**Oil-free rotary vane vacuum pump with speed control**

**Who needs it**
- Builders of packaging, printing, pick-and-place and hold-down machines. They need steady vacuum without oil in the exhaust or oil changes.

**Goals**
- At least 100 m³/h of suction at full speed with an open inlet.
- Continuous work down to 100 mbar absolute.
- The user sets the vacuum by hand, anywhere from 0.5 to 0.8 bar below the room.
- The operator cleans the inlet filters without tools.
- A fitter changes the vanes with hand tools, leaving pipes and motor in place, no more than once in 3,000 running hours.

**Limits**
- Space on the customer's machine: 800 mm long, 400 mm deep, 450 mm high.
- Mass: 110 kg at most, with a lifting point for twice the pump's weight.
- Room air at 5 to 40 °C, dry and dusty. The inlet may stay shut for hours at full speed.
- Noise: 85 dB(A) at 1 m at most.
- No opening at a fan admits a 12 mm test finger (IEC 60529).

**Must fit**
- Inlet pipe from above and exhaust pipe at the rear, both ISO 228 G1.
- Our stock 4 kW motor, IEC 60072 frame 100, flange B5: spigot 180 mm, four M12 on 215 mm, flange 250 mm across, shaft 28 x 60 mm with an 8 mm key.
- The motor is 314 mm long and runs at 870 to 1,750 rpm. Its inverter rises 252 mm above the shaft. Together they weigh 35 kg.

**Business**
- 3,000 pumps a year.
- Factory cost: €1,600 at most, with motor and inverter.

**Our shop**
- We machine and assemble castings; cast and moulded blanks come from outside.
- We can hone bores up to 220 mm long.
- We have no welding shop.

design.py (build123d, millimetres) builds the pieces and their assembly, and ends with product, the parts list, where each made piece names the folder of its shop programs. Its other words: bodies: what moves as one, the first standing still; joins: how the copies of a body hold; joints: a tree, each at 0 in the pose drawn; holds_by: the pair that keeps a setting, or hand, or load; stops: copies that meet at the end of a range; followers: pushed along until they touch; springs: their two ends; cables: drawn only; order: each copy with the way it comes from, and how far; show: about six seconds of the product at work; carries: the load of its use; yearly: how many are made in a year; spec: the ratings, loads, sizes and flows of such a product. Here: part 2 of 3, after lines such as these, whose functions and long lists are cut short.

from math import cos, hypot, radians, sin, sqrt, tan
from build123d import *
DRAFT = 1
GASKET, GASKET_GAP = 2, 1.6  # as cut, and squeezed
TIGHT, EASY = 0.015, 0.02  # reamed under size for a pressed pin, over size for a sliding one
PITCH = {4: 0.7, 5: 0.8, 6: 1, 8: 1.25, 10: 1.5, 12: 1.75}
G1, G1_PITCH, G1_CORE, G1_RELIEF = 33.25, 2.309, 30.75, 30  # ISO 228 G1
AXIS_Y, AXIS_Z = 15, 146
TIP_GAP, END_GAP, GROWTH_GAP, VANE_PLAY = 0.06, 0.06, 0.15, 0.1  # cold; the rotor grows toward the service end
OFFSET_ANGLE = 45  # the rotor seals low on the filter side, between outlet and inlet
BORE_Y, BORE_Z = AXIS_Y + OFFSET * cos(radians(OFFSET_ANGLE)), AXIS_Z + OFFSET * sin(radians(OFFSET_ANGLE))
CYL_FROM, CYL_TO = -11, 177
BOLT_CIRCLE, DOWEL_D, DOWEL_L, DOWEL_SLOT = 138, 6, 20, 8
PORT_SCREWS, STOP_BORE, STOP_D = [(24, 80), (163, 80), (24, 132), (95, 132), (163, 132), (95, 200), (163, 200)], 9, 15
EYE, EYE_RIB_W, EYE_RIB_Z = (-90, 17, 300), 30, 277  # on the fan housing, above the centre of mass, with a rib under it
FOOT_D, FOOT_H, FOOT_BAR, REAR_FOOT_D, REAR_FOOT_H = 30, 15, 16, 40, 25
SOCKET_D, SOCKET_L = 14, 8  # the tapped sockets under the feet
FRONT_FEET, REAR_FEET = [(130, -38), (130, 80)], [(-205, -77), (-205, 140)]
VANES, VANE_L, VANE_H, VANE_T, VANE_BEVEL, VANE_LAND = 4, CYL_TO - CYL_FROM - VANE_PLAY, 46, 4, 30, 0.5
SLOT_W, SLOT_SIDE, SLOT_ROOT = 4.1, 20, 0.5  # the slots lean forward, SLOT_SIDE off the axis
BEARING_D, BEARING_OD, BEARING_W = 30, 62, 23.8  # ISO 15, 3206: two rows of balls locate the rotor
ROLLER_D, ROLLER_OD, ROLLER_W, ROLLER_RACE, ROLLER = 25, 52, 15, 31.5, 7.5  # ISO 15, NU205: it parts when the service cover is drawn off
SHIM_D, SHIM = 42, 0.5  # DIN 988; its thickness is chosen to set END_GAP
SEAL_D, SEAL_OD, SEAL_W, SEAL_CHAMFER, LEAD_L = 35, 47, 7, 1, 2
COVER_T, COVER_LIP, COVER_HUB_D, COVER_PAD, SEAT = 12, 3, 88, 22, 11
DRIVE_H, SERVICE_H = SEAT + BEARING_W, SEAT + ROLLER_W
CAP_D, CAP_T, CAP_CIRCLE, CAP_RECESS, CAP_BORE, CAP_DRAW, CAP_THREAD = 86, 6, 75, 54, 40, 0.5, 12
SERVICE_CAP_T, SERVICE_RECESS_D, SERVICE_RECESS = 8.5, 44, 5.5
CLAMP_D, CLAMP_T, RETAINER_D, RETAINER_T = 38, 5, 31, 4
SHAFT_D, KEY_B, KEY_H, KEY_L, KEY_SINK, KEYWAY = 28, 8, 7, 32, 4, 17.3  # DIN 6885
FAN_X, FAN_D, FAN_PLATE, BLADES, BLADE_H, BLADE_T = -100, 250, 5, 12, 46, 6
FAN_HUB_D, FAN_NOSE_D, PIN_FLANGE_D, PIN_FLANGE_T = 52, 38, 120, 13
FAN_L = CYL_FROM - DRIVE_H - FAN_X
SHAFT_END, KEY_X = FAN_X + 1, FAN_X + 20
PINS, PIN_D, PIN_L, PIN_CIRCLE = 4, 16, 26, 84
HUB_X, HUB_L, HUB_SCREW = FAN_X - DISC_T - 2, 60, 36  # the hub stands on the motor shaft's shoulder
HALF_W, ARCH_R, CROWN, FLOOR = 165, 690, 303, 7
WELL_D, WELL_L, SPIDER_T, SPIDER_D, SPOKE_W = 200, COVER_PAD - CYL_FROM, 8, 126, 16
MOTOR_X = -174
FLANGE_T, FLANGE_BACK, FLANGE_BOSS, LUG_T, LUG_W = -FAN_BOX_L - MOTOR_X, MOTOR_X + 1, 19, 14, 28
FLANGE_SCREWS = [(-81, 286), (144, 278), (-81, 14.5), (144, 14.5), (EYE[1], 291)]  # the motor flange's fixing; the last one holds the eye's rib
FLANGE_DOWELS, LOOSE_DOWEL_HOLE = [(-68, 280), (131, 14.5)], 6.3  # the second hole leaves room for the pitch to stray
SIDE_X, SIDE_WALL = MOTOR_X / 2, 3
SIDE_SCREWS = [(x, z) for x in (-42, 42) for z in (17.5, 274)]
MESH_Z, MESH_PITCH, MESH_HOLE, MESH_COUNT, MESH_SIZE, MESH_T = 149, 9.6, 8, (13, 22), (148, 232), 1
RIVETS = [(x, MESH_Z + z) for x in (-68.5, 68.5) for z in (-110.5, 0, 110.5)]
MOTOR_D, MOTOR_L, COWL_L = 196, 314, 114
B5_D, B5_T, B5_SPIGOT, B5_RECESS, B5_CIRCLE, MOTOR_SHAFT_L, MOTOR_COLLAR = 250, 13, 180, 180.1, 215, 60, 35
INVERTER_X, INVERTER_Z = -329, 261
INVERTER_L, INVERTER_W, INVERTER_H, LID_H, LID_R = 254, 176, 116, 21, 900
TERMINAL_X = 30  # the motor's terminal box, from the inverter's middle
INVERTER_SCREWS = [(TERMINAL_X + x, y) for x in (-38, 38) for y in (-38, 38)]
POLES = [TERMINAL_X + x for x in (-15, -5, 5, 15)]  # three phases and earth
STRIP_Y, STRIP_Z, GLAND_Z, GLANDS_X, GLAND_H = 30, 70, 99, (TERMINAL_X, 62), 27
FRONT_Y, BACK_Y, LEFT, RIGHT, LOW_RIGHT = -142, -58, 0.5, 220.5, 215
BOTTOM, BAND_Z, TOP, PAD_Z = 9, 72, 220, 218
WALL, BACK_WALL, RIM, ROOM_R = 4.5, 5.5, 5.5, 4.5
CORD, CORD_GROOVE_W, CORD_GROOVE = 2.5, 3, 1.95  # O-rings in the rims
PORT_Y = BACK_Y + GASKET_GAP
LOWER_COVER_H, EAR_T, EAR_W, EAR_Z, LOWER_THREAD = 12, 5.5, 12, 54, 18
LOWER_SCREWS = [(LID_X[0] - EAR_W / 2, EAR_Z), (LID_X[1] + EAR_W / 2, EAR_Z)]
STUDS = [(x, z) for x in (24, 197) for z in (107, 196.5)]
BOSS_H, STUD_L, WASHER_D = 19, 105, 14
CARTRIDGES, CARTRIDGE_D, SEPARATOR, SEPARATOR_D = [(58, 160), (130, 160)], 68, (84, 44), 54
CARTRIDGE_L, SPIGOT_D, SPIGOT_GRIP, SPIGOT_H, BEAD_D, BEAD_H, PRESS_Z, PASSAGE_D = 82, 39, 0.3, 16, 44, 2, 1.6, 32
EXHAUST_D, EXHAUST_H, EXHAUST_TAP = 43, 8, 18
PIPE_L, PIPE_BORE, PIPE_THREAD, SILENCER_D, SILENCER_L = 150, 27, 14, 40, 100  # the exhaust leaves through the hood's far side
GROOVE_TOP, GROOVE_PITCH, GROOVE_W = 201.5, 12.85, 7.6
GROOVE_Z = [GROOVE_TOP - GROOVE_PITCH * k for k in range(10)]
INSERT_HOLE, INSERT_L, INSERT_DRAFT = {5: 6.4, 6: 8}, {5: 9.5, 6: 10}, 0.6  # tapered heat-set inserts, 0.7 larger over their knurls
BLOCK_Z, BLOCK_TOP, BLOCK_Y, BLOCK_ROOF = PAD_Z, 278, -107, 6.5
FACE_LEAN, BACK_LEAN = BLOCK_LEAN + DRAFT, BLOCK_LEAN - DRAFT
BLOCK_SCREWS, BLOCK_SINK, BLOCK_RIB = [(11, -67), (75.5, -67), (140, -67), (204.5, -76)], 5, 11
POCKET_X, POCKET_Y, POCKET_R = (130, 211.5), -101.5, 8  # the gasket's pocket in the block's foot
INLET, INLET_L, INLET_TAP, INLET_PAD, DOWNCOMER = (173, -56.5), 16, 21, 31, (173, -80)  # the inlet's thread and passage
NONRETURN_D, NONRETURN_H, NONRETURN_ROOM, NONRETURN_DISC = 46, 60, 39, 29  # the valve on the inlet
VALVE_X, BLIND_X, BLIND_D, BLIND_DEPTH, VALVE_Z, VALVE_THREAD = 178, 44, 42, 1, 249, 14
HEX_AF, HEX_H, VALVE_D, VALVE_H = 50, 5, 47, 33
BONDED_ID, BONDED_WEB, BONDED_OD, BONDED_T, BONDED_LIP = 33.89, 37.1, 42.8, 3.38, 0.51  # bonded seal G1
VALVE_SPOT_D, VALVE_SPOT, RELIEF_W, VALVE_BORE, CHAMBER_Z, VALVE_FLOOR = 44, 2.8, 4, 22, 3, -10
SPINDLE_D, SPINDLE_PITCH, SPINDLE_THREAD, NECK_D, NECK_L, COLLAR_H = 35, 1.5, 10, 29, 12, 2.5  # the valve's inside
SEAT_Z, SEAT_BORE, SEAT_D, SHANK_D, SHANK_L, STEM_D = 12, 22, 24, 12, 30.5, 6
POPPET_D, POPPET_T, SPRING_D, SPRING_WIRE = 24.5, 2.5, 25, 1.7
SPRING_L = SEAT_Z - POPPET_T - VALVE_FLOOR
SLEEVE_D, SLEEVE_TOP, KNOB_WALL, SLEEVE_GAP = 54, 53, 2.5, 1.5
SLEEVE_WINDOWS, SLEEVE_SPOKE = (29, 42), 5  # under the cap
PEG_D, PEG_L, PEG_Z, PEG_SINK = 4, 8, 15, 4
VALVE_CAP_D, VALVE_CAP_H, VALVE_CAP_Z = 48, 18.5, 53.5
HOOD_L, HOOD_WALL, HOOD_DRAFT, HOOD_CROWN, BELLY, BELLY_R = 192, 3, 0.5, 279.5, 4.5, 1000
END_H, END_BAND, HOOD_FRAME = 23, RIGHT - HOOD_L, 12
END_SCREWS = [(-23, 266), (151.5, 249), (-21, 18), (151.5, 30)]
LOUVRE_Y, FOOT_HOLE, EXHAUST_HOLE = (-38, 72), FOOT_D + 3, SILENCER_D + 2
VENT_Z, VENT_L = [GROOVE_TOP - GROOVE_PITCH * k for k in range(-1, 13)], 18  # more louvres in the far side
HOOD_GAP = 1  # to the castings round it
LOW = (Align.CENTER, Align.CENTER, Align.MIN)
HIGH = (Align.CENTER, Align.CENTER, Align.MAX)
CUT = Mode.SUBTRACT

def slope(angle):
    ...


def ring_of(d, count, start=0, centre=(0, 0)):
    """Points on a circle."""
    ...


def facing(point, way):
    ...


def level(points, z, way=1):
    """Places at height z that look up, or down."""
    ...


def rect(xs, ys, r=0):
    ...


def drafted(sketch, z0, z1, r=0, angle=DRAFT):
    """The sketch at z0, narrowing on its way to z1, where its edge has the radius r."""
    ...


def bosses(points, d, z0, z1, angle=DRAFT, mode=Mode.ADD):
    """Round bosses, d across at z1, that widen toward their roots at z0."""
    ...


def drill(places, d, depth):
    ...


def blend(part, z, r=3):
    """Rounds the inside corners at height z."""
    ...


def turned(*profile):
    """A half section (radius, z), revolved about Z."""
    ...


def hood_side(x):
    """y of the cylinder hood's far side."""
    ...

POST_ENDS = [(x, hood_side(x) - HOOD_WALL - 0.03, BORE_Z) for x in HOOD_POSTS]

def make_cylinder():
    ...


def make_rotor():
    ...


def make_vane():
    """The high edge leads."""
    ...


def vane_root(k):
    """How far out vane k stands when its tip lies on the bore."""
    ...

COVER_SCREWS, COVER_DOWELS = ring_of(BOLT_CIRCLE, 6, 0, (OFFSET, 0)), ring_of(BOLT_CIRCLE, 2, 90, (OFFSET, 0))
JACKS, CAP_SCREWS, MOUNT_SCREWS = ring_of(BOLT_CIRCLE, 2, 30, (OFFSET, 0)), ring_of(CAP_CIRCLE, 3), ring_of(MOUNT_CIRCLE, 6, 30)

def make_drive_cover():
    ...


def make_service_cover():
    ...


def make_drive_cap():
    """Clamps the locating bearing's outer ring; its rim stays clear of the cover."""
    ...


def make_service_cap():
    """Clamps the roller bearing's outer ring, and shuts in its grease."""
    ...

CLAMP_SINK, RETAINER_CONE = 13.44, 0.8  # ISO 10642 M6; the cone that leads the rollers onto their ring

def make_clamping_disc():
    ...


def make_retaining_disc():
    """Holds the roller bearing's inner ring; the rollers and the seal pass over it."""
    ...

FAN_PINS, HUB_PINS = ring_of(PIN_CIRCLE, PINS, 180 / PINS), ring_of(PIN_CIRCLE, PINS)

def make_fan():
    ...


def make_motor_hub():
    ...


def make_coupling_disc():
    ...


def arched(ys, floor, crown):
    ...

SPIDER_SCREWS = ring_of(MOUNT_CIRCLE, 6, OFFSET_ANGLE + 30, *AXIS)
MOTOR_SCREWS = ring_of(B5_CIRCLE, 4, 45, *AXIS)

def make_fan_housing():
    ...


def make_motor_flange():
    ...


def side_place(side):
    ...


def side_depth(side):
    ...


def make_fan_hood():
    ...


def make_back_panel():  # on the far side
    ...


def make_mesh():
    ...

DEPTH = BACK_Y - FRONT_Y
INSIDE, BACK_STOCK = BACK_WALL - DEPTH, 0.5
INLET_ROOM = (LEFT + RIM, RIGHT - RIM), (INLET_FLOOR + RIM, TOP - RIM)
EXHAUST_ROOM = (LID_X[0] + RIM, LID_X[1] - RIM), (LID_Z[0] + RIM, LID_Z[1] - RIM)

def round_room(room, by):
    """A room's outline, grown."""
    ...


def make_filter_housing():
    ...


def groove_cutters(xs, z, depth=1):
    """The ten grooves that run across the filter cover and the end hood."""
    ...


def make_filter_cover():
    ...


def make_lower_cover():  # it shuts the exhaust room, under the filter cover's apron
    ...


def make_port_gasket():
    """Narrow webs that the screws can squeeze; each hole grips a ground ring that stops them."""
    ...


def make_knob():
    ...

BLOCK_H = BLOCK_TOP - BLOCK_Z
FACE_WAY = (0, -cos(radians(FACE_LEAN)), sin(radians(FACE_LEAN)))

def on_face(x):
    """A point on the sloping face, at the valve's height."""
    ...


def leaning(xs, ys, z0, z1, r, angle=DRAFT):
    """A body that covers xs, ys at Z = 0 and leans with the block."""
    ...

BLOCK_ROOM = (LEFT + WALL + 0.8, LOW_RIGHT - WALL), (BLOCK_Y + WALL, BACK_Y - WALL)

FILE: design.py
def block_casting(stock=1):
    thick = (BLOCK_SCREWS[2][0], RIGHT)  # walls that take the pipe threads
    with BuildPart() as room:
        add(leaning(*BLOCK_ROOM, -stock, BLOCK_H - BLOCK_ROOF, 3))
        add(leaning(thick, (BLOCK_Y - 10, BLOCK_Y + VALVE_THREAD), -1, BLOCK_H, 3, -DRAFT), mode=CUT)
        add(leaning(thick, (BLOCK_Y - 10, BACK_Y + 10), BLOCK_H - INLET_L, BLOCK_H, 3, -DRAFT), mode=CUT)
        for x, _ in BLOCK_SCREWS:  # ribs that keep the screws out of the vacuum
            xs = (x - BLOCK_RIB / 2 if x > 20 else -10, x + BLOCK_RIB / 2 if x < 200 else RIGHT + 10)
            add(leaning(xs, (BLOCK_Y - 10, BACK_Y + 10), -1, BLOCK_H, 3, -DRAFT), mode=CUT)
    with BuildPart() as casting:
        add(leaning((LEFT + 0.8, LOW_RIGHT + 0.5), (BLOCK_Y, BACK_Y), -stock, BLOCK_H + stock, 2))
        with BuildPart() as pad:  # wall behind the inlet's thread
            add(leaning((INLET[0] - INLET_PAD / 2, INLET[0] + INLET_PAD / 2), (BACK_Y - 3, BACK_Y + 8), -stock, BLOCK_H - 1, 2))
            split(bisect_by=Plane.XZ.offset(-INLET[1] - G1 / 2 - 4.3))
        add(room.part, mode=CUT)
        for z in (BLOCK_H - BLOCK_ROOF, BLOCK_H - INLET_L):
            blend(casting, z, 2)
    return casting.part


def make_connection_block():
    with BuildPart() as block:
        add(block_casting())
        split(bisect_by=Plane.XY)
        split(bisect_by=Plane.XY.offset(BLOCK_H), keep=Keep.BOTTOM)
        extrude(rect(POCKET_X, (POCKET_Y, BACK_Y + 20), POCKET_R), GASKET_GAP, mode=CUT)
        drill(level([INLET], BLOCK_H), G1, INLET_TAP)  # ISO 228 G1
        drill(level([INLET], BLOCK_H), G1_CORE, INLET_TAP + 4)
        drill(level(BLOCK_SCREWS, BLOCK_H), 10, BLOCK_SINK)
        drill(level(BLOCK_SCREWS, BLOCK_H), 5.5, BLOCK_H)
        drill([facing(on_face(VALVE_X), FACE_WAY)], G1, VALVE_THREAD)  # ISO 228 G1
        drill([facing(on_face(VALVE_X), FACE_WAY)], VALVE_SPOT_D, VALVE_SPOT)
        drill([facing(on_face(BLIND_X), FACE_WAY)], BLIND_D, BLIND_DEPTH)
    return block.part


def make_block_gasket():
    """It rings the one room that sees vacuum; the block stands on metal beside it."""
    with BuildPart() as gasket:
        with BuildSketch():
            add(rect((POCKET_X[0] + 0.5, POCKET_X[1] - 0.5), (POCKET_Y + 0.5, BACK_Y), POCKET_R))
            with Locations(DOWNCOMER):
                Circle(PASSAGE_D / 2, mode=CUT)
            with Locations(*BLOCK_SCREWS[2:]):
                Circle(2.75, mode=CUT)
        extrude(amount=GASKET)
    return gasket.part


# The valve's pieces share one origin
VALVE_CORE = SPINDLE_D - SPINDLE_PITCH
VALVE_TAP, AIR_HOLES, AIR_HOLE = 22, 6, 9.5
STEM, STEM_L, PILOT_D = STEM_D - 0.08, 38, SPRING_D - 2 * SPRING_WIRE - 0.6
NECK_Z = SEAT_Z + SPINDLE_THREAD
COLLAR_Z = NECK_Z + NECK_L + COLLAR_H


def pegs(d):
    """Places of the two pins that hold the sleeve, on a diameter d."""
    return [facing((side * d / 2, 0, PEG_Z), (side, 0, 0)) for side in (1, -1)]


def make_valve_base():
    with BuildPart() as base:
        with BuildSketch():
            RegularPolygon(HEX_AF / 2, 6, major_radius=False, rotation=30)
        extrude(amount=HEX_H)
        Cylinder(VALVE_D / 2, VALVE_H, align=LOW)
        add(turned((0, 0), (G1_RELIEF / 2, 0), (G1_RELIEF / 2, -RELIEF_W), (G1 / 2, -RELIEF_W), (G1 / 2, 2.5 - VALVE_THREAD), (G1 / 2 - 1.5, 1 - VALVE_THREAD), (0, 1 - VALVE_THREAD)))
        mouth = level([(0, 0)], VALVE_H)
        drill(mouth, SPINDLE_D, VALVE_TAP)
        drill(mouth, VALVE_CORE, VALVE_H - CHAMBER_Z)
        drill(mouth, SPRING_D + 1, VALVE_H - VALVE_FLOOR)
        drill(mouth, VALVE_BORE, VALVE_H + VALVE_THREAD)
        drill(pegs(VALVE_D), PEG_D - TIGHT, PEG_SINK)
    return base.part


def make_valve_spindle():
    """Carries the narrow seat; room air comes in through the holes in its neck."""
    r = SPINDLE_D / 2
    with BuildPart() as spindle:
        add(turned((SEAT_BORE / 2, SEAT_Z), (SEAT_D / 2, SEAT_Z), (SEAT_D / 2 + 1, SEAT_Z + 1), (r - 1, SEAT_Z + 1), (r, SEAT_Z + 2),
                   (r, NECK_Z), (NECK_D / 2, NECK_Z), (NECK_D / 2, COLLAR_Z), (SHANK_D / 2, COLLAR_Z), (SHANK_D / 2, COLLAR_Z + SHANK_L - 0.5),
                   (SHANK_D / 2 - 0.5, COLLAR_Z + SHANK_L), (STEM_D / 2, COLLAR_Z + SHANK_L), (STEM_D / 2, NECK_Z + NECK_L), (SEAT_BORE / 2, NECK_Z + NECK_L)))
        drill([facing((x, y, NECK_Z + NECK_L / 2), (x, y, 0)) for x, y in ring_of(NECK_D, AIR_HOLES)], AIR_HOLE, 6)
    return spindle.part


def make_valve_disc():
    r, stem = PILOT_D / 2, STEM / 2
    with BuildPart() as disc:
        add(turned((0, -POPPET_T - 2), (r, -POPPET_T - 2), (r, -POPPET_T), (POPPET_D / 2, -POPPET_T), (POPPET_D / 2, 0), (stem, 0), (stem, STEM_L - 0.5), (stem - 0.5, STEM_L), (0, STEM_L)))
    return disc.part


def make_valve_spring():
    with BuildPart() as spring:
        Cylinder(SPRING_D / 2, SPRING_L, align=LOW)
        Cylinder(SPRING_D / 2 - SPRING_WIRE, SPRING_L, align=LOW, mode=CUT)
    return spring.part


def sleeve_moulding():
    foot, inside = HEX_H + SLEEVE_GAP, SLEEVE_TOP - KNOB_WALL
    with BuildPart() as sleeve:
        bosses([(0, 0)], SLEEVE_D - 1, foot, SLEEVE_TOP, 0.6)
        fillet(sleeve.edges().group_by(Axis.Z)[-1], 2)
        bosses([(0, 0)], SLEEVE_D - 1 - 2 * KNOB_WALL, foot, inside, 0.6, CUT)
        blend(sleeve, inside, 1)
        with PolarLocations(0, 6, 30):  # ribs that stand on the hexagon and hold the barrel
            add(drafted(rect((VALVE_D / 2 - 0.15, SLEEVE_D / 2 - 1), (-1.2, 1.2)), inside + 0.5, HEX_H, angle=0.5))
        with BuildSketch(Plane.XY.offset(inside)):  # the windows open as the cap rises
            Circle(SLEEVE_WINDOWS[1] / 2)
            Circle(SLEEVE_WINDOWS[0] / 2, mode=CUT)
            with PolarLocations(0, 3, 30, 180):
                Rectangle(SLEEVE_D, SLEEVE_SPOKE, mode=CUT)
            Circle(SHANK_D / 2 + 3.5)
        extrude(amount=KNOB_WALL, mode=CUT)
    return sleeve.part


def make_valve_sleeve():
    with BuildPart() as sleeve:
        add(sleeve_moulding())
        drill(pegs(SLEEVE_D), PEG_D, 5)
    return sleeve.part


def make_valve_cap():
    r, h = VALVE_CAP_D / 2, VALVE_CAP_H
    with BuildPart() as cap:
        add(turned((0, h - 0.5), (r - 5, h - 0.5), (r - 4.5, h), (r - 2.5, h), (r - 0.4, h - 2.1), (r, 0), (r - KNOB_WALL, 0), (r - KNOB_WALL - 0.4, h - 3.5),
                   (SHANK_D / 2 + 2.6, h - 3.5), (SHANK_D / 2 + 2.3, 0), (SHANK_D / 2 + 0.07, 0), (SHANK_D / 2 - 0.07, h - 3.5), (0, h - 3.5)))
        blend(cap, h - 3.5, 0.5)
    return cap.part


# ---------------------------------------------------------------- cylinder hood and end hood
def hood_section(inset, front=-HALF_W, r=0):
    """The cylinder hood's outline at the fan housing, less an inset."""
    with BuildSketch() as section:
        add(arched((front, HALF_W - inset), -10, HOOD_CROWN - inset))
        with Locations((0, BELLY + BELLY_R)):
            Circle(BELLY_R - inset, mode=Mode.INTERSECT)
        if r:
            fillet(section.vertices().group_by(Axis.X)[-1], r)
    return section.sketch


def behind_block(gap):
    """All that lies behind the filter housing and the block."""
    with BuildSketch() as plan:
        Polygon((BACK_Y + gap, -10), (2 * HALF_W, -10), (2 * HALF_W, CROWN), (BACK_Y + gap + (CROWN - BLOCK_Z) * slope(BACK_LEAN), CROWN), (BACK_Y + gap, BLOCK_Z), align=None)
    return plan.sketch


def make_cylinder_hood():
    with BuildPart() as hood:
        add(drafted(hood_section(0, r=4.7), HOOD_GAP, HOOD_L, angle=HOOD_DRAFT))
        add(drafted(hood_section(HOOD_WALL, -HALF_W - 10, 3.2), HOOD_GAP, HOOD_L - HOOD_WALL, 0.5, HOOD_DRAFT), mode=CUT)
        add(drafted(hood_section(HOOD_FRAME, -HALF_W - 10), HOOD_L - HOOD_WALL, HOOD_L, angle=3), mode=CUT)
        bosses(END_SCREWS, 12, HOOD_L, HOOD_L - 12)
        add(drafted(behind_block(HOOD_GAP), 0, HOOD_L, angle=0.1), mode=Mode.INTERSECT)
        bosses(END_SCREWS, INSERT_HOLE[5] - 2 * 12 * slope(INSERT_DRAFT), HOOD_L, HOOD_L - 12, INSERT_DRAFT, CUT)  # for heat-set inserts
        drill([facing((y, 0, x), (0, -1, 0)) for x, y in FRONT_FEET], FOOT_HOLE, FOOT_H)
        drill([facing((HALF_W, z, x), (1, 0, 0)) for x, _, z in POST_ENDS], 5.5, 6)
        drill([facing((HALF_W, *SEPARATOR[::-1]), (1, 0, 0))], EXHAUST_HOLE, 6)
    return hood.part


def end_hood_body(inset):
    """The outside of the end hood, or with an inset its room."""
    with BuildSketch() as outline:
        add(hood_section(HOOD_L * slope(HOOD_DRAFT) + inset))
        add(behind_block(HOOD_GAP + inset), mode=Mode.INTERSECT)
        fillet(outline.vertices(), 3 if not inset else 1.5)
    step = END_BAND - END_H
    with BuildPart() as body:
        add(drafted(outline.sketch, 0, END_BAND + 1))
        with BuildSketch(Plane.YZ):  # the raised band
            low, high = BAND_Z - 3 + inset / 2, TOP - inset / 2
            Polygon((0, 0), (CROWN, 0), (CROWN, END_H - inset), (high, END_H - inset), (high - step, END_BAND - inset), (low + step, END_BAND - inset), (low, END_H - inset), (0, END_H - inset), align=None)
        extrude(amount=2 * HALF_W, both=True, mode=Mode.INTERSECT)
    return body.part


def end_vents():
    return [drafted(rect((HALF_W - 10, HALF_W + 2), (z - GROOVE_W / 2, z + GROOVE_W / 2)), 0, VENT_L) for z in VENT_Z]


def make_end_hood():
    with BuildPart() as hood:
        add(end_hood_body(0))
        add(end_hood_body(HOOD_WALL), mode=CUT)
        bosses(END_SCREWS, 12, END_H - 1, 0)
        add(groove_cutters((LOUVRE_Y[1] - 1, HALF_W), END_BAND, 0.8), mode=CUT)
        for z in GROOVE_Z:
            add(drafted(rect(LOUVRE_Y, (z - GROOVE_W / 2, z + GROOVE_W / 2)), END_BAND, END_BAND - HOOD_WALL, angle=3), mode=CUT)
        add(end_vents(), mode=CUT)
        bosses(END_SCREWS, 9.5, END_H, END_H - 5.5, 2, CUT)
        bosses(END_SCREWS, 5.5, 0, END_H - 5, 0.6, CUT)
    return hood.part


# ---------------------------------------------------------------- bought units
def make_motor():
    """Its flange's face lies on z = 0, and the terminal box looks along +y."""
    r, fins, box = MOTOR_D / 2, -58, INVERTER_X - MOTOR_X + TERMINAL_X
    with BuildPart() as motor:
        with BuildSketch(Plane.XY.offset(fins)):
            Circle(r - 17)
            with PolarLocations(r - 12, 44):
                Rectangle(16, 3.5)
        extrude(amount=COWL_L - MOTOR_L - fins - 20)
        add(turned((0, 4), (B5_SPIGOT / 2, 4), (B5_SPIGOT / 2, 0), (B5_D / 2, 0), (B5_D / 2, -B5_T), (80, -B5_T), (80, fins), (0, fins)))
        drill(level(ring_of(B5_CIRCLE, 4, 45), 0), 15, B5_T)
        with Locations(*[(x, y, COWL_L - MOTOR_L + 2) for x, y in ring_of(MOTOR_D - 18.4, 4, 0)]):
            Box(12, 12, 30)  # lugs for the cowl
        with Locations(*[(x, y, -150) for x, y in ring_of(MOTOR_D - 18, 4, 45)]):
            Cylinder(7, 40)  # pads for feet
        with Locations((0, INVERTER_Z - AXIS_Z, box)):
            Box(100, 45, 100, align=(Align.CENTER, Align.MAX, Align.CENTER))
            Box(56, 20, 56, align=(Align.CENTER, Align.MAX, Align.CENTER), mode=CUT)
        with Locations(*[facing((0, INVERTER_Z - AXIS_Z - 20, INVERTER_X - MOTOR_X + x), (0, 1, 0)) for x in POLES]):
            Cylinder(2.5, 10, align=LOW)  # terminal studs
        drill([facing((y, INVERTER_Z - AXIS_Z, INVERTER_X - MOTOR_X + x), (0, 1, 0)) for x, y in INVERTER_SCREWS], 5, 14)
        drill(level([(0, 0)], 4), 70, 6)
        drill(level([(0, 0)], 4), MOTOR_COLLAR + 0.2, MOTOR_L)
    return motor.part


def make_motor_cowl():
    r = MOTOR_D / 2
    with BuildPart() as cowl:
        add(turned((0, 0), (r - 26, 0), (r, 30), (r, COWL_L), (r - 3, COWL_L), (r - 3, 31), (r - 27, 3), (0, 3)))
        with BuildSketch():
            for ring_r in range(66, 20, -11):  # grille
                Circle(ring_r + 3)
                Circle(ring_r - 3, mode=CUT)
            with PolarLocations(0, 3):
                Rectangle(MOTOR_D, 8, mode=CUT)
        extrude(amount=3, mode=CUT)
    return cowl.part


def make_motor_shaft():
    with BuildPart() as shaft:
        Cylinder(SHAFT_D / 2 - 0.01, MOTOR_SHAFT_L, align=LOW)
        Cylinder(MOTOR_COLLAR / 2, MOTOR_L - 25, align=HIGH)
        with Locations((KEYWAY - 0.3, 0, MOTOR_SHAFT_L / 2)):
            Box(KEY_H, KEY_B - 0.03, 50, align=(Align.MAX, Align.CENTER, Align.CENTER))
        with Locations((0, 0, 50 - MOTOR_L)):  # its own fan
            Cylinder(22, 34)
            with PolarLocations(48, 7):
                Box(60, 3, 34)
    return shaft.part


INVERTER_PLUGS = [(-62, 22), (34, 20), (65, 28)]


def make_inverter():
    """Heat sink and case; it stands on the motor's terminal box."""
    w, l = INVERTER_W / 2, INVERTER_L / 2
    with BuildPart() as case:
        for sections in (((0, l - 4, w - 16), (38, l - 4, w - 11)), ((38, l, w - 6), (65, l + 1, w + 1), (INVERTER_H, l, w))):
            for z, x, y in sections:
                with BuildSketch(Plane.XY.offset(z)):
                    RectangleRounded(2 * x, 2 * y, 4)
            loft(ruled=True)
        add(drafted(rect((TERMINAL_X - 48, TERMINAL_X + 48), (-48, 48), 5), INVERTER_H, 6), mode=CUT)  # wiring chamber
        with BuildSketch():  # the heat sink's fins
            with GridLocations(0, 8, 1, 16):
                add([rect(xs, (-2.5, 2.5)) for xs in ((-l, TERMINAL_X - 53), (TERMINAL_X + 53, l))])
        extrude(amount=32, mode=CUT)
        drill(level(INVERTER_SCREWS, 6), 5.5, 6)
        drill(level([(TERMINAL_X, 0)], 6), 44, 6)
        with Locations(*[(TERMINAL_X, side * (STRIP_Y + 5), STRIP_Z) for side in (-1, 1)]):
            Box(44, 26, 14, align=HIGH)  # terminal strips: motor in front, mains behind
        for x in GLANDS_X:  # cable glands M20 for mains and signals
            with BuildSketch(Plane((x, w - 1, GLAND_Z), z_dir=(0, 1, 0))):
                RegularPolygon(12, 6, major_radius=False)
            extrude(amount=GLAND_H - 9)
            add(facing((x, w, GLAND_Z), (0, 1, 0)) * turned((0, 0), (11, 0), (11, GLAND_H - 5), (7, GLAND_H), (0, GLAND_H)))
        drill([facing((GLANDS_X[0], w + GLAND_H, GLAND_Z), (0, 1, 0))], 11, w + GLAND_H - 40)
        for side in (-1, 1):
            with BuildSketch(Plane.XZ.offset(side * w)):
                with Locations((-36, 10)):
                    SlotOverall(36, 11, rotation=90)
                with Locations((-80, 30)):
                    Rectangle(13, 15)
            extrude(amount=-side * 20, mode=CUT)
        for x, d in INVERTER_PLUGS:  # plugged cable entries
            with Locations(facing((x, 1 - w, 91), (0, -1, 0))):
                Cylinder(d / 2, 5, align=LOW)
            drill([facing((x, -4 - w, 91), (0, -1, 0))], d - 7, 2)
        with Locations(*[facing((x, 1 - w, 98), (0, -1, 0)) for x in (-38, -12, 95, 115)]):
            Cylinder(3, 3, align=LOW)  # signal lamps
        with Locations((l, 0, 50)):
            Box(5, 54, 22)  # brake resistor's cover
    return case.part


def make_inverter_lid():
    w, l = INVERTER_W / 2, INVERTER_L / 2
    with BuildPart() as lid:
        add(drafted(rect((-l, l), (-w, w), 4), 0, LID_H, 1.5, 2))
        with BuildPart(mode=CUT):  # a shallow dome between two rails
            add(drafted(rect((-l - 5, l + 5), (28 - w, w - 28)), LID_H, 8, angle=10))
            with Locations(Location((0, 0, LID_H - 1 - LID_R), (90, 0, 0))):
                Sphere(LID_R, mode=CUT)
        drill(level([(x, y) for x in (10 - l, l - 10) for y in (12 - w, w - 12)], LID_H), 10, 4)  # sunk screws
    return lid.part


def cartridge(d):
    """Pleated paper between two soft end caps."""
    with BuildPart() as element:
        with BuildSketch():
            Polygon(*[p for pair in zip(ring_of(d - 2, 24), ring_of(d - 12, 24, 7.5)) for p in pair], align=None)
        extrude(amount=CARTRIDGE_L)
        for z in (0, CARTRIDGE_L - 7):
            with Locations((0, 0, z)):
                Cylinder(d / 2, 7, align=LOW)
        Cylinder(SPIGOT_D / 2, CARTRIDGE_L - 7, align=LOW, mode=CUT)
    return element.part


def make_filter_cartridge():
    return cartridge(CARTRIDGE_D)


def make_dust_separator():
    return cartridge(SEPARATOR_D)


def make_blow_off_silencer():
    """A straight-through silencer with a G1 socket at each end, and flats on the outer one."""
    with BuildPart() as silencer:
        Cylinder(SILENCER_D / 2, SILENCER_L, align=LOW)
        with Locations(*[(x, 0, SILENCER_L) for x in (-SILENCER_D / 2, SILENCER_D / 2)]):
            Box(2, SILENCER_D, 7, align=HIGH, mode=CUT)
        drill(level([(0, 0)], SILENCER_L), PIPE_BORE, SILENCER_L)
        drill(level([(0, 0)], 0, -1) + level([(0, 0)], SILENCER_L), G1, EXHAUST_TAP)  # ISO 228 G1
    return silencer.part


def make_non_return_valve():
    """Drawn open; a light spring lifts its disc onto the seat above."""
    pipe, room, top = PIPE_BORE / 2, NONRETURN_ROOM / 2, NONRETURN_H - EXHAUST_TAP
    with BuildPart() as valve:
        add(turned((pipe, -PIPE_THREAD), (G1 / 2, -PIPE_THREAD), (G1 / 2, 0), (NONRETURN_D / 2, 0), (NONRETURN_D / 2, NONRETURN_H), (G1 / 2, NONRETURN_H),
                   (G1 / 2, top), (pipe, top), (pipe, top - 6), (room, top - 6), (room, 12), (pipe, 12)))
        with Locations((0, 0, 11)):
            with PolarLocations(0, 3):
                Box(room + 1, 3, 8, align=(Align.MIN, Align.CENTER, Align.MIN))
        with Locations((0, 0, 18)):
            Cylinder(NONRETURN_DISC / 2, 2, align=LOW)
        with Locations(*[(x, 0, NONRETURN_H) for x in (-NONRETURN_D / 2, NONRETURN_D / 2)]):  # flats
            Box(2, NONRETURN_D, 7, align=HIGH, mode=CUT)
    return valve.part


def make_eye_bolt():
    """DIN 580 M10."""
    with BuildPart() as eye:
        add(turned((0, -17), (4.1, -17), (5, -16.1), (5, 0), (12.5, 0), (12.5, 3.6), (2.8, 8), (0, 8)))
        with Locations(Location((0, 0, 22.5), (90, 0, 0))):
            Torus(17.5, 5)
    return eye.part


def foot_stud(d, length):
    with BuildPart() as stud:
        add(turned((0, -2), (d / 2 - 1, -2), (d / 2 - 1, 0), (4, 0), (4, length - 0.8), (3.2, length), (0, length)))
    return stud.part


def foot_socket(d):
    """A plate in the foot's underside, with a tapped hole for a screw from below."""
    r = SOCKET_D / 2
    return turned((4, 0), (d / 2 - 1, 0), (d / 2 - 1, -2), (r, -2), (r, -SOCKET_L), (4, -SOCKET_L))


def foot(d, h):
    with BuildPart() as rubber:
        add(turned((0, SOCKET_L - h), (SOCKET_D / 2, SOCKET_L - h), (SOCKET_D / 2, 2 - h), (d / 2 - 1, 2 - h), (d / 2 - 1, -h), (d / 2, -h),
                   (d / 2, 0), (d / 2 - 1, 0), (d / 2 - 1, -2), (0, -2)))
    return rubber.part


def ring(bore, d, h):
    with BuildPart() as part:
        Cylinder(d / 2, h, align=LOW)
        Cylinder(bore / 2, h, align=LOW, mode=CUT)
    return part.part


def insert(m):
    r, length = INSERT_HOLE[m] / 2 + 0.04, INSERT_L[m]
    return turned((m / 2, 0), (r, 0), (r - length * slope(INSERT_DRAFT), -length), (m / 2, -length))


def make_roller_bearing_outer_ring():
    """Its ribs and cage keep the rollers with it"""
    with BuildPart() as outer:
        add(ring(ROLLER_RACE + 1.6 * ROLLER, ROLLER_OD, ROLLER_W))
        with Locations((0, 0, ROLLER_W / 2)):
            with PolarLocations((ROLLER_RACE + ROLLER + EASY) / 2, 13):
                Cylinder(ROLLER / 2, 9)
    return outer.part


def o_ring(room):
    """As it lies in the groove round a room."""
    path = round_room(room, RIM / 2).wire()
    with BuildPart() as cord:
        with BuildSketch(Plane(path @ 0, z_dir=path % 0)):
            Circle(CORD / 2)
        sweep(path=path)
    return cord.part


def make_shaft_seal():
    r, out = SEAL_D / 2, SEAL_OD / 2
    with BuildPart() as seal:
        add(turned((r + 1.5, 0), (out, 0), (out, SEAL_W), (out - 2.3, SEAL_W), (out - 2.3, 2), (r + 2.2, 2), (r + 2.5, 6.5), (r + 1.6, 6.5), (r, 5), (r + 1.4, 2)))
    return seal.part


def make_bonded_seal_lip():
    r, web = BONDED_ID / 2, BONDED_WEB / 2 - 0.01
    half = [(r, 0.3 * BONDED_T), (r + (web - r) / 4, -BONDED_LIP), ((r + web) / 2, -BONDED_LIP), (web, 0)]
    with BuildPart() as lip:
        add(turned(*half, *[(x, BONDED_T - z) for x, z in reversed(half)]))
    return lip.part


def make_key():
    with BuildPart() as key:
        with BuildSketch():
            SlotOverall(KEY_L, KEY_B)
        extrude(amount=KEY_H)
    return key.part


def make_rivet():
    grip, head = SIDE_WALL + MESH_T, [(0, 1.8), (1, 1.65), (2, 0.95), (2.62, 0), (1.5, 0)]
    with BuildPart() as rivet:
        add(turned(*head, *[(r, -grip - z) for r, z in reversed(head)]))
    return rivet.part


def pin(d, length):
    with BuildPart() as part:
        Cylinder(d / 2, length, align=LOW)
        chamfer(part.edges().filter_by(GeomType.CIRCLE), d / 10)
    return part.part


def screw(kind, m, length):
    """The head bears on z = 0 and the shank points down."""
    key = {5: 4, 6: 5, 8: 6}.get(m) if kind == "cap" else m / 2 + (kind != "set")
    with BuildPart() as part:
        Cylinder(m / 2, length, align=HIGH)
        chamfer(part.edges().group_by(Axis.Z)[0], m / 10)
        top = 0
        if kind == "cap":
            top = m
            Cylinder({5: 8.5, 6: 10, 8: 13}[m] / 2, top, align=LOW)
            chamfer(part.edges().group_by(Axis.Z)[-1], m / 10)
        elif kind == "button":
            top, key = 2.75, 3
            add(turned((0, 0), (4.75, 0), (4.75, 0.4), (3.8, 1.7), (2, top), (0, top)))
        elif kind == "sunk":
            add(turned((0, 0), (CLAMP_SINK / 2, 0), (0, -CLAMP_SINK / 2)))
        elif kind == "hex":
            with BuildSketch():
                RegularPolygon({8: 13, 12: 18}[m] / 2, 6, major_radius=False)
            extrude(amount={8: 5.3, 12: 7.5}[m])
        if kind not in ("hex", "stud"):
            with BuildSketch(Plane.XY.offset(top)):
                RegularPolygon(key / 2, 6, major_radius=False)
            extrude(amount=-0.45 * m, mode=CUT)
    return part.part


# ---------------------------------------------------------------- places
ALONG = Plane.YZ.location
OFFSET_WAY = (0, cos(radians(OFFSET_ANGLE)), sin(radians(OFFSET_ANGLE)))
SHAFT = Pos(0, AXIS_Y, AXIS_Z) * ALONG
DRIVE_END = Location(Plane((CYL_FROM, AXIS_Y, AXIS_Z), x_dir=OFFSET_WAY, z_dir=(-1, 0, 0)))
SERVICE_END = Location(Plane((CYL_TO, AXIS_Y, AXIS_Z), x_dir=OFFSET_WAY, z_dir=(1, 0, 0)))
ENDS, SIDES, SQUEEZE = (DRIVE_END, SERVICE_END), (-1, 1), (GASKET - GASKET_GAP) / 2
HUB = SHAFT * Pos(0, 0, HUB_X) * Rot(180, 0, 0)
MOTOR = SHAFT * Pos(0, 0, MOTOR_X)
INVERTER = Pos(INVERTER_X, AXIS_Y, INVERTER_Z)
VALVE_AT = Vector(on_face(VALVE_X)) + (0, 0, BLOCK_Z) + Vector(FACE_WAY) * (BONDED_T - VALVE_SPOT)
PIPE_Y = BACK_Y + EXHAUST_H - PIPE_THREAD
SILENCER_Y = PIPE_Y + PIPE_L - PIPE_THREAD
VALVE = Location(Plane(VALVE_AT, x_dir=(1, 0, 0), z_dir=FACE_WAY))


def front(y, x=0, z=0):
    return Pos(x, y, z) * Plane.XZ.location


if __name__ == "__main__":
    vane, mesh, knob, rivet, seal = make_vane(), make_mesh(), make_knob(), make_rivet(), make_shaft_seal()
    element, rubber_washer = make_filter_cartridge(), ring(6.2, WASHER_D, GASKET)
    dowel, coupling_pin, washer, stud = pin(DOWEL_D, DOWEL_L), pin(PIN_D, PIN_L), ring(13, 24, 2.5), screw("stud", 6, STUD_L)
    knob_insert, hood_insert = insert(6), insert(5)
    cover_screw, motor_screw, end_screw = screw("hex", 8, 25), screw("hex", 12, 30), screw("sunk", 6, 16)
    m8x20, m8x16, m6x20, m5x12, m5x25, m5x75 = (screw("cap", *size) for size in ((8, 20), (8, 16), (6, 20), (5, 12), (5, 25), (5, 75)))
    cap_screw, hood_screw, block_screw = screw("button", 5, 16), screw("button", 5, 12), screw("cap", 5, 65)
    assembly = Compound(children=[
        Pos(0, BORE_Y, BORE_Z) * ALONG * make_cylinder(),  # Cylinder-1
        SHAFT * make_rotor(),  # Rotor-1
        *[SHAFT * Rot(0, 0, 360 * k / VANES) * Pos(vane_root(k), SLOT_SIDE - VANE_T / 2, CYL_FROM + VANE_PLAY / 2) * vane for k in range(VANES)],  # Vane
        DRIVE_END * make_drive_cover(),  # Drive cover-1
        SERVICE_END * make_service_cover(),  # Service cover-1
        *[end * Pos(*p, -DOWEL_L / 2 - 1) * dowel for end in ENDS for p in COVER_DOWELS],  # Dowel
        *[end * Pos(*p, COVER_T) * cover_screw for end in ENDS for p in COVER_SCREWS],  # Cover screw
        *[end * Pos(0, 0, COVER_LIP) * seal for end in ENDS],  # Shaft seal
        DRIVE_END * Pos(0, 0, SEAT - SHIM) * ring(BEARING_D + 0.1, SHIM_D, SHIM),  # Shim-1
        DRIVE_END * Pos(0, 0, SEAT) * ring(BEARING_D, 43, BEARING_W),  # Bearing inner ring-1
        DRIVE_END * Pos(0, 0, SEAT) * ring(43.1, BEARING_OD, BEARING_W),  # Bearing outer ring-1
        SERVICE_END * Pos(0, 0, SEAT) * ring(ROLLER_D, ROLLER_RACE, ROLLER_W),  # Roller bearing inner ring-1
        SERVICE_END * Pos(0, 0, SEAT) * make_roller_bearing_outer_ring(),  # Roller bearing outer ring-1
        DRIVE_END * Pos(0, 0, DRIVE_H) * make_drive_cap(),  # Drive cap-1
        SERVICE_END * Pos(0, 0, SERVICE_H) * make_service_cap(),  # Service cap-1
        *[end * Pos(*p, z) * cap_screw for end, z in zip(ENDS, (DRIVE_H + CAP_T, SERVICE_H + SERVICE_CAP_T)) for p in CAP_SCREWS],  # Cap screw
        DRIVE_END * Pos(0, 0, DRIVE_H + FAN_L) * make_clamping_disc(),  # Clamping disc-1
        SERVICE_END * Pos(0, 0, SERVICE_H) * make_retaining_disc(),  # Retaining disc-1
        *[end * Pos(0, 0, z) * end_screw for end, z in zip(ENDS, (DRIVE_H + FAN_L + CLAMP_T, SERVICE_H + RETAINER_T))],  # Shaft end screw
        SHAFT * Pos(SHAFT_D / 2 - KEY_SINK, 0, KEY_X) * Rot(0, 90, 0) * make_key(),  # Key-1
        SHAFT * Pos(0, 0, FAN_X) * make_fan(),  # Fan-1
        SHAFT * Pos(0, 0, HUB_X + 1) * make_coupling_disc(),  # Coupling disc-1
        HUB * make_motor_hub(),  # Motor hub-1
        *[SHAFT * Pos(*p, FAN_X + PIN_FLANGE_T - PIN_L) * coupling_pin for p in FAN_PINS],  # Coupling pin
        *[HUB * Pos(*p, PIN_FLANGE_T - PIN_L) * coupling_pin for p in HUB_PINS],  # Coupling pin
        HUB * facing((KEYWAY - 0.3 + 8, 0, HUB_SCREW), (1, 0, 0)) * screw("set", 6, 8),  # Set screw-1
        ALONG * make_fan_housing(),  # Fan housing-1
        *[ALONG * place * m8x20 for place in level(SPIDER_SCREWS, -WELL_L - SPIDER_T, -1)],  # Housing screw
        ALONG * make_motor_flange(),  # Motor flange-1
        *[ALONG * place * m8x20 for place in level(FLANGE_SCREWS, FLANGE_BACK, -1)],  # Housing screw
        *[ALONG * Pos(*p, FLANGE_BACK - 1) * dowel for p in FLANGE_DOWELS],  # Dowel
        MOTOR * make_motor(),  # Motor-1
        MOTOR * Pos(0, 0, -MOTOR_L) * make_motor_cowl(),  # Motor cowl-1
        MOTOR * make_motor_shaft(),  # Motor shaft-1
        *[ALONG * place * washer for place in level(MOTOR_SCREWS, MOTOR_X - B5_T, -1)],  # Motor washer
        *[ALONG * place * motor_screw for place in level(MOTOR_SCREWS, MOTOR_X - B5_T - 2.5, -1)],  # Motor screw
        INVERTER * make_inverter(),  # Inverter-1
        INVERTER * Pos(0, 0, INVERTER_H) * make_inverter_lid(),  # Inverter lid-1
        *[INVERTER * Pos(*p, 6) * screw("cap", 5, 16) for p in INVERTER_SCREWS],  # Inverter screw
        side_place(-1) * make_fan_hood(),  # Fan hood-1
        side_place(1) * make_back_panel(),  # Back panel-1
        *[side_place(s) * Pos(0, MESH_Z, side_depth(s) - SIDE_WALL - MESH_T) * mesh for s in SIDES],  # Mesh
        *[side_place(s) * Pos(*p, side_depth(s)) * rivet for s in SIDES for p in RIVETS],  # Rivet
        *[side_place(-1) * Pos(*p, side_depth(-1) - 5) * m5x75 for p in SIDE_SCREWS],  # Fan hood screw
        *[side_place(1) * Pos(*p, side_depth(1) - 5) * m5x12 for p in SIDE_SCREWS],  # Back panel screw
        front(PORT_Y + SQUEEZE) * make_port_gasket(),  # Port gasket-1
        *[front(PORT_Y, *p) * ring(STOP_BORE, STOP_D, GASKET_GAP) for p in PORT_SCREWS],  # Stop washer
        front(FRONT_Y) * make_filter_housing(),  # Filter housing-1
        *[front(BACK_Y - BACK_WALL, *p) * m8x16 for p in PORT_SCREWS],  # Port screw
        *[front(BACK_Y - BACK_WALL, *p) * element for p in CARTRIDGES],  # Filter cartridge
        front(BACK_Y - BACK_WALL, *SEPARATOR) * make_dust_separator(),  # Dust separator-1
        front(PIPE_Y + PIPE_L, *SEPARATOR) * ring(PIPE_BORE, G1, PIPE_L),  # Exhaust pipe-1
        front(SILENCER_Y, *SEPARATOR) * Rot(180, 0, 0) * make_blow_off_silencer(),  # Blow-off silencer-1
        front(FRONT_Y + CORD_GROOVE / 2) * o_ring(INLET_ROOM),  # Cover gasket-1
        front(FRONT_Y + CORD_GROOVE / 2) * o_ring(EXHAUST_ROOM),  # Lower cover gasket-1
        front(FRONT_Y) * make_lower_cover(),  # Lower cover-1
        *[front(FRONT_Y - EAR_T, *p) * m6x20 for p in LOWER_SCREWS],  # Lower cover screw
        front(FRONT_Y) * make_filter_cover(),  # Filter cover-1
        *[front(-HALF_W - 10, *p) * stud for p in STUDS],  # Stud
        *[front(GASKET_GAP + SQUEEZE - HALF_W, *p) * rubber_washer for p in STUDS],  # Sealing washer
        *[front(-HALF_W, *p) * knob for p in STUDS],  # Knob
        *[front(-HALF_W, *p) * Rot(180, 0, 0) * knob_insert for p in STUDS],  # Knob insert
        Pos(0, 0, PAD_Z - SQUEEZE) * make_block_gasket(),  # Block gasket-1
        Pos(0, 0, BLOCK_Z) * make_connection_block(),  # Connection block-1
        *[Pos(*p, BLOCK_TOP - BLOCK_SINK) * block_screw for p in BLOCK_SCREWS],  # Block screw
        Pos(*INLET, BLOCK_TOP) * make_non_return_valve(),  # Non-return valve-1
        VALVE * Pos(0, 0, -BONDED_T) * ring(BONDED_WEB, BONDED_OD, BONDED_T),  # Bonded seal ring-1
        VALVE * Pos(0, 0, -BONDED_T) * make_bonded_seal_lip(),  # Bonded seal lip-1
        VALVE * make_valve_base(),  # Valve base-1
        VALVE * Pos(0, 0, VALVE_FLOOR) * make_valve_spring(),  # Valve spring-1
        VALVE * Pos(0, 0, SEAT_Z) * make_valve_disc(),  # Valve disc-1
        VALVE * make_valve_spindle(),  # Valve spindle-1
        VALVE * make_valve_sleeve(),  # Valve sleeve-1
        *[VALVE * place * pin(PEG_D, PEG_L) for place in pegs(VALVE_D - 2 * PEG_SINK + 0.4)],  # Sleeve pin
        VALVE * Pos(0, 0, VALVE_CAP_Z) * make_valve_cap(),  # Valve cap-1
        ALONG * make_cylinder_hood(),  # Cylinder hood-1
        *[facing((x, hood_side(x), z), (0, 1, 0)) * hood_screw for x, _, z in POST_ENDS],  # Cylinder hood screw
        *[ALONG * Pos(*p, HOOD_L) * hood_insert for p in END_SCREWS],  # Hood insert
        ALONG * Pos(0, 0, HOOD_L) * make_end_hood(),  # End hood-1
        *[ALONG * Pos(*p, HOOD_L + END_H - 5.5) * m5x25 for p in END_SCREWS],  # End hood screw
        Pos(*EYE) * Rot(0, 0, 90) * make_eye_bolt(),  # Eye bolt-1
        *[Pos(*p, FOOT_H) * foot_stud(FOOT_D, 20) for p in FRONT_FEET],  # Foot stud
        *[Pos(*p, FOOT_H) * foot(FOOT_D, FOOT_H) for p in FRONT_FEET],  # Foot
        *[place * foot_socket(FOOT_D) for place in level(FRONT_FEET, 0, -1)],  # Foot socket
        *[Pos(*p, REAR_FOOT_H) * foot_stud(REAR_FOOT_D, 23) for p in REAR_FEET],  # Rear foot stud
        *[Pos(*p, REAR_FOOT_H) * foot(REAR_FOOT_D, REAR_FOOT_H) for p in REAR_FEET],  # Rear foot
        *[place * foot_socket(REAR_FOOT_D) for place in level(REAR_FEET, 0, -1)],  # Rear foot socket
    ])


# ---------------------------------------------------------------- product
GREY, BLACK = "#a4a6a5 paint", "black plastic"
MOTOR_UNIT = "IEC induction motor 100L B5, 4 kW, 1750 rpm, 400 V, for inverter duty"  # a long stack in frame 100, rated at 60 Hz
INVERTER_UNIT = "motor-mounted frequency inverter 4 kW, 400 to 480 V, 30 to 60 Hz, IP65, 97% efficient, with overload and thermal trip"
FOOT_UNIT, REAR_FOOT_UNIT = "rubber buffer 30 x 15 with stud M8 x 20 and tapped hole M8 x 8, 40 kg", "rubber buffer 40 x 25 with stud M8 x 23 and tapped hole M8 x 8, 72 kg"
BONDED_UNIT = "bonded seal G 1, 33.89 x 42.8 x 3.38, nitrile, 400 bar"
BALL_UNIT = "double-row angular contact ball bearing 3206-2Z, 30 x 62 x 23.8, shielded, greased for life for 180 C"
ROLLER_UNIT = "cylindrical roller bearing NU205, 25 x 52 x 15, C3, packed with grease for 180 C"
CORES = ("brown", "black", "grey", "green-yellow")
VALVE_TURNS = (-120, 3360)  # the disc opens at 0.92 to 0.26 bar under the room
VALVE_LIFT = 3  # each mm takes 0.045 bar more


def made(name, material, finish, **more):
    return {name: {"folder": name.lower().replace(" ", "_"), "material": material, "finish": finish, **more}}


def thread(male, d, pitch, start, end):
    return {"male": male, "d": d, "pitch": pitch, "from": list(start), "to": list(end)}


def copies(name, first, last=None):
    """Copies 1 to first, or first to last."""
    return [f"{name}-{k}" for k in (range(first, last + 1) if last else range(1, first + 1))]


def put(names, way, travel):
    return {"put": [names] if isinstance(names, str) else names, "from": list(way), "travel": travel}


def vane_way(k):
    return [0, cos(radians(360 * k / VANES)), sin(radians(360 * k / VANES))]

def in_valve(z):
    return list(VALVE_AT + Vector(FACE_WAY) * z)


def in_inverter(x, y, z, way):
    return ["frame", [INVERTER_X + x, AXIS_Y + y, INVERTER_Z + z], list(way)]


END, REAR, NEAR, FAR, UP, DOWN = (1, 0, 0), (-1, 0, 0), (0, -1, 0), (0, 1, 0), (0, 0, 1), (0, 0, -1)

product = {
    "name": "Dry rotary vane vacuum pump with inverter",
    "yearly": 3000,
    "pieces": {
        **made("Cylinder", "cast iron", "dark grey paint"),
        **made("Rotor", "ductile iron", "steel"),
        **made("Vane", "graphite", "#303234 graphite"),
        **made("Drive cover", "cast iron", GREY),
        **made("Service cover", "cast iron", GREY),
        **made("Drive cap", "cast iron", GREY),
        **made("Service cap", "cast iron", GREY),
        **made("Clamping disc", "steel C45", "blackened steel"),
        **made("Retaining disc", "steel C45", "blackened steel"),
        **made("Fan", "cast iron", GREY),
        **made("Coupling disc", "rubber NBR", "black rubber"),
        **made("Motor hub", "cast iron", GREY),
        **made("Fan housing", "cast iron", GREY),
        **made("Motor flange", "cast iron", GREY),
        **made("Fan hood", "aluminium A380", GREY),
        **made("Back panel", "aluminium A380", GREY),
        **made("Mesh", "steel DC01", GREY),
        **made("Filter housing", "aluminium A380", GREY, threads=[thread(False, 6, PITCH[6], (*p, INSIDE + BOSS_H), (*p, INSIDE + BOSS_H - 15)) for p in STUDS]
               + [thread(False, G1, G1_PITCH, (*SEPARATOR, -DEPTH - EXHAUST_H), (*SEPARATOR, EXHAUST_TAP - DEPTH - EXHAUST_H))]),
        **made("Filter cover", "aluminium A380", GREY),
        **made("Lower cover", "aluminium A380", GREY),
        **made("Port gasket", "silicone", "grey rubber"),  # 40 Shore A
        **made("Block gasket", "rubber NBR", "grey rubber"),  # 60 Shore A
        **made("Knob", "PA6-GF30", BLACK),
        **made("Connection block", "aluminium A356", GREY, threads=[thread(False, G1, G1_PITCH, *[Vector(on_face(VALVE_X)) - Vector(FACE_WAY) * depth for depth in (VALVE_SPOT, VALVE_THREAD)]),
                                                                     thread(False, G1, G1_PITCH, (*INLET, BLOCK_H), (*INLET, BLOCK_H - INLET_L))]),
        **made("Valve base", "brass C360", "brass", threads=[thread(True, G1, G1_PITCH, (0, 0, 1 - VALVE_THREAD), (0, 0, -RELIEF_W)),
                                                              thread(False, SPINDLE_D, SPINDLE_PITCH, (0, 0, VALVE_H), (0, 0, VALVE_H - VALVE_TAP))]),
        **made("Valve spindle", "brass C360", "brass", threads=[thread(True, SPINDLE_D, SPINDLE_PITCH, (0, 0, SEAT_Z + 1), (0, 0, NECK_Z))]),
        **made("Valve disc", "brass C360", "brass"),
        **made("Valve spring", "spring steel", "blackened steel"),
        **made("Valve sleeve", "PA6-GF30", BLACK),
        **made("Valve cap", "PA6-GF30", BLACK),
        **made("Cylinder hood", "PA6-GF30", "#a4a6a5 plastic"),
        **made("End hood", "PA6-GF30", "#a4a6a5 plastic"),
        "Motor": {"bought": MOTOR_UNIT, "material": "aluminium", "finish": GREY, "grams": 27000,
                  "threads": [thread(False, 5, 0.8, (y, INVERTER_Z - AXIS_Z, INVERTER_X - MOTOR_X + x), (y, INVERTER_Z - AXIS_Z - 14, INVERTER_X - MOTOR_X + x)) for x, y in INVERTER_SCREWS]},
        "Motor cowl": {"bought": MOTOR_UNIT, "material": "mild steel", "finish": GREY, "grams": 800},
        "Motor shaft": {"bought": MOTOR_UNIT, "material": "steel C45", "finish": "steel", "grams": 2200},
        "Inverter": {"bought": INVERTER_UNIT, "material": "aluminium", "finish": "black paint", "grams": 4400},
        "Inverter lid": {"bought": INVERTER_UNIT, "material": "aluminium", "finish": "black paint", "grams": 600},  # its screws and the unit's gaskets come with it
        "Filter cartridge": {"bought": "pleated paper air filter cartridge 68 x 39 x 82, polyurethane end caps", "material": "rubber foam", "finish": "#e8dcb0 paper", "grams": 60},
        "Dust separator": {"bought": "pleated polyester dust filter cartridge 54 x 39 x 82, silicone end caps", "material": "silicone foam", "finish": "white paper", "grams": 45},
        "Exhaust pipe": {"bought": "barrel nipple G1 x 150, galvanised steel", "material": "zinc steel", "finish": "zinc steel", "grams": 350,
                         "threads": [thread(True, G1, G1_PITCH, (0, 0, end), (0, 0, z)) for end, z in ((0, PIPE_THREAD), (PIPE_L, PIPE_L - PIPE_THREAD))]},
        "Blow-off silencer": {"bought": "in-line blow-off silencer 40 x 100, G1 sockets", "material": "aluminium", "finish": "aluminium", "grams": 140,
                              "threads": [thread(False, G1, G1_PITCH, (0, 0, end), (0, 0, z)) for end, z in ((0, EXHAUST_TAP), (SILENCER_L, SILENCER_L - EXHAUST_TAP))]},
        "Non-return valve": {"bought": "in-line vacuum non-return valve 46 x 60, sprung disc, G1 male below and female above", "material": "aluminium", "finish": "aluminium", "grams": 150,
                             "threads": [thread(True, G1, G1_PITCH, (0, 0, -PIPE_THREAD), (0, 0, 0)), thread(False, G1, G1_PITCH, (0, 0, NONRETURN_H), (0, 0, NONRETURN_H - EXHAUST_TAP))]},
        "Cover gasket": {"bought": "O-ring 185 x 2.5, silicone, 50 Shore A", "material": "silicone", "finish": "grey rubber", "grams": 3.5},
        "Lower cover gasket": {"bought": "O-ring 118 x 2.5, FKM, 70 Shore A", "material": "rubber FKM", "finish": "black rubber", "grams": 3.4},
        "Eye bolt": {"bought": "eye bolt DIN580 M10, 230 kg, steel C15E, zinc-plated", "material": "forged steel C15E", "finish": GREY, "grams": 93, "threads": [thread(True, 10, 1.5, (0, 0, -17), (0, 0, 0))]},  # painted with the pump
        "Foot stud": {"bought": FOOT_UNIT, "material": "zinc steel", "finish": "zinc steel", "grams": 16, "threads": [thread(True, 8, 1.25, (0, 0, 0), (0, 0, 20))]},
        "Foot": {"bought": FOOT_UNIT, "material": "rubber", "finish": "black rubber", "grams": 9},
        "Foot socket": {"bought": FOOT_UNIT, "material": "zinc steel", "finish": "zinc steel", "grams": 14, "threads": [thread(False, 8, 1.25, (0, 0, 0), (0, 0, -SOCKET_L))]},
        "Rear foot stud": {"bought": REAR_FOOT_UNIT, "material": "zinc steel", "finish": "zinc steel", "grams": 25, "threads": [thread(True, 8, 1.25, (0, 0, 0), (0, 0, 23))]},
        "Rear foot": {"bought": REAR_FOOT_UNIT, "material": "rubber", "finish": "black rubber", "grams": 32},
        "Rear foot socket": {"bought": REAR_FOOT_UNIT, "material": "zinc steel", "finish": "zinc steel", "grams": 22, "threads": [thread(False, 8, 1.25, (0, 0, 0), (0, 0, -SOCKET_L))]},
        "Shaft seal": {"bought": "rotary shaft seal 35 x 47 x 7 for dry running, PTFE lip in an FKM-covered case, 10 bar, 200 C", "material": "rubber FKM", "finish": "black rubber", "grams": 14},
        "Bearing inner ring": {"bought": BALL_UNIT, "material": "bearing steel 100Cr6", "finish": "bright steel", "grams": 110},
        "Bearing outer ring": {"bought": BALL_UNIT, "material": "bearing steel 100Cr6", "finish": "bright steel", "grams": 180},
        "Roller bearing inner ring": {"bought": ROLLER_UNIT, "material": "bearing steel 100Cr6", "finish": "bright steel", "grams": 33},
        "Roller bearing outer ring": {"bought": ROLLER_UNIT, "material": "bearing steel 100Cr6", "finish": "bright steel", "grams": 97},
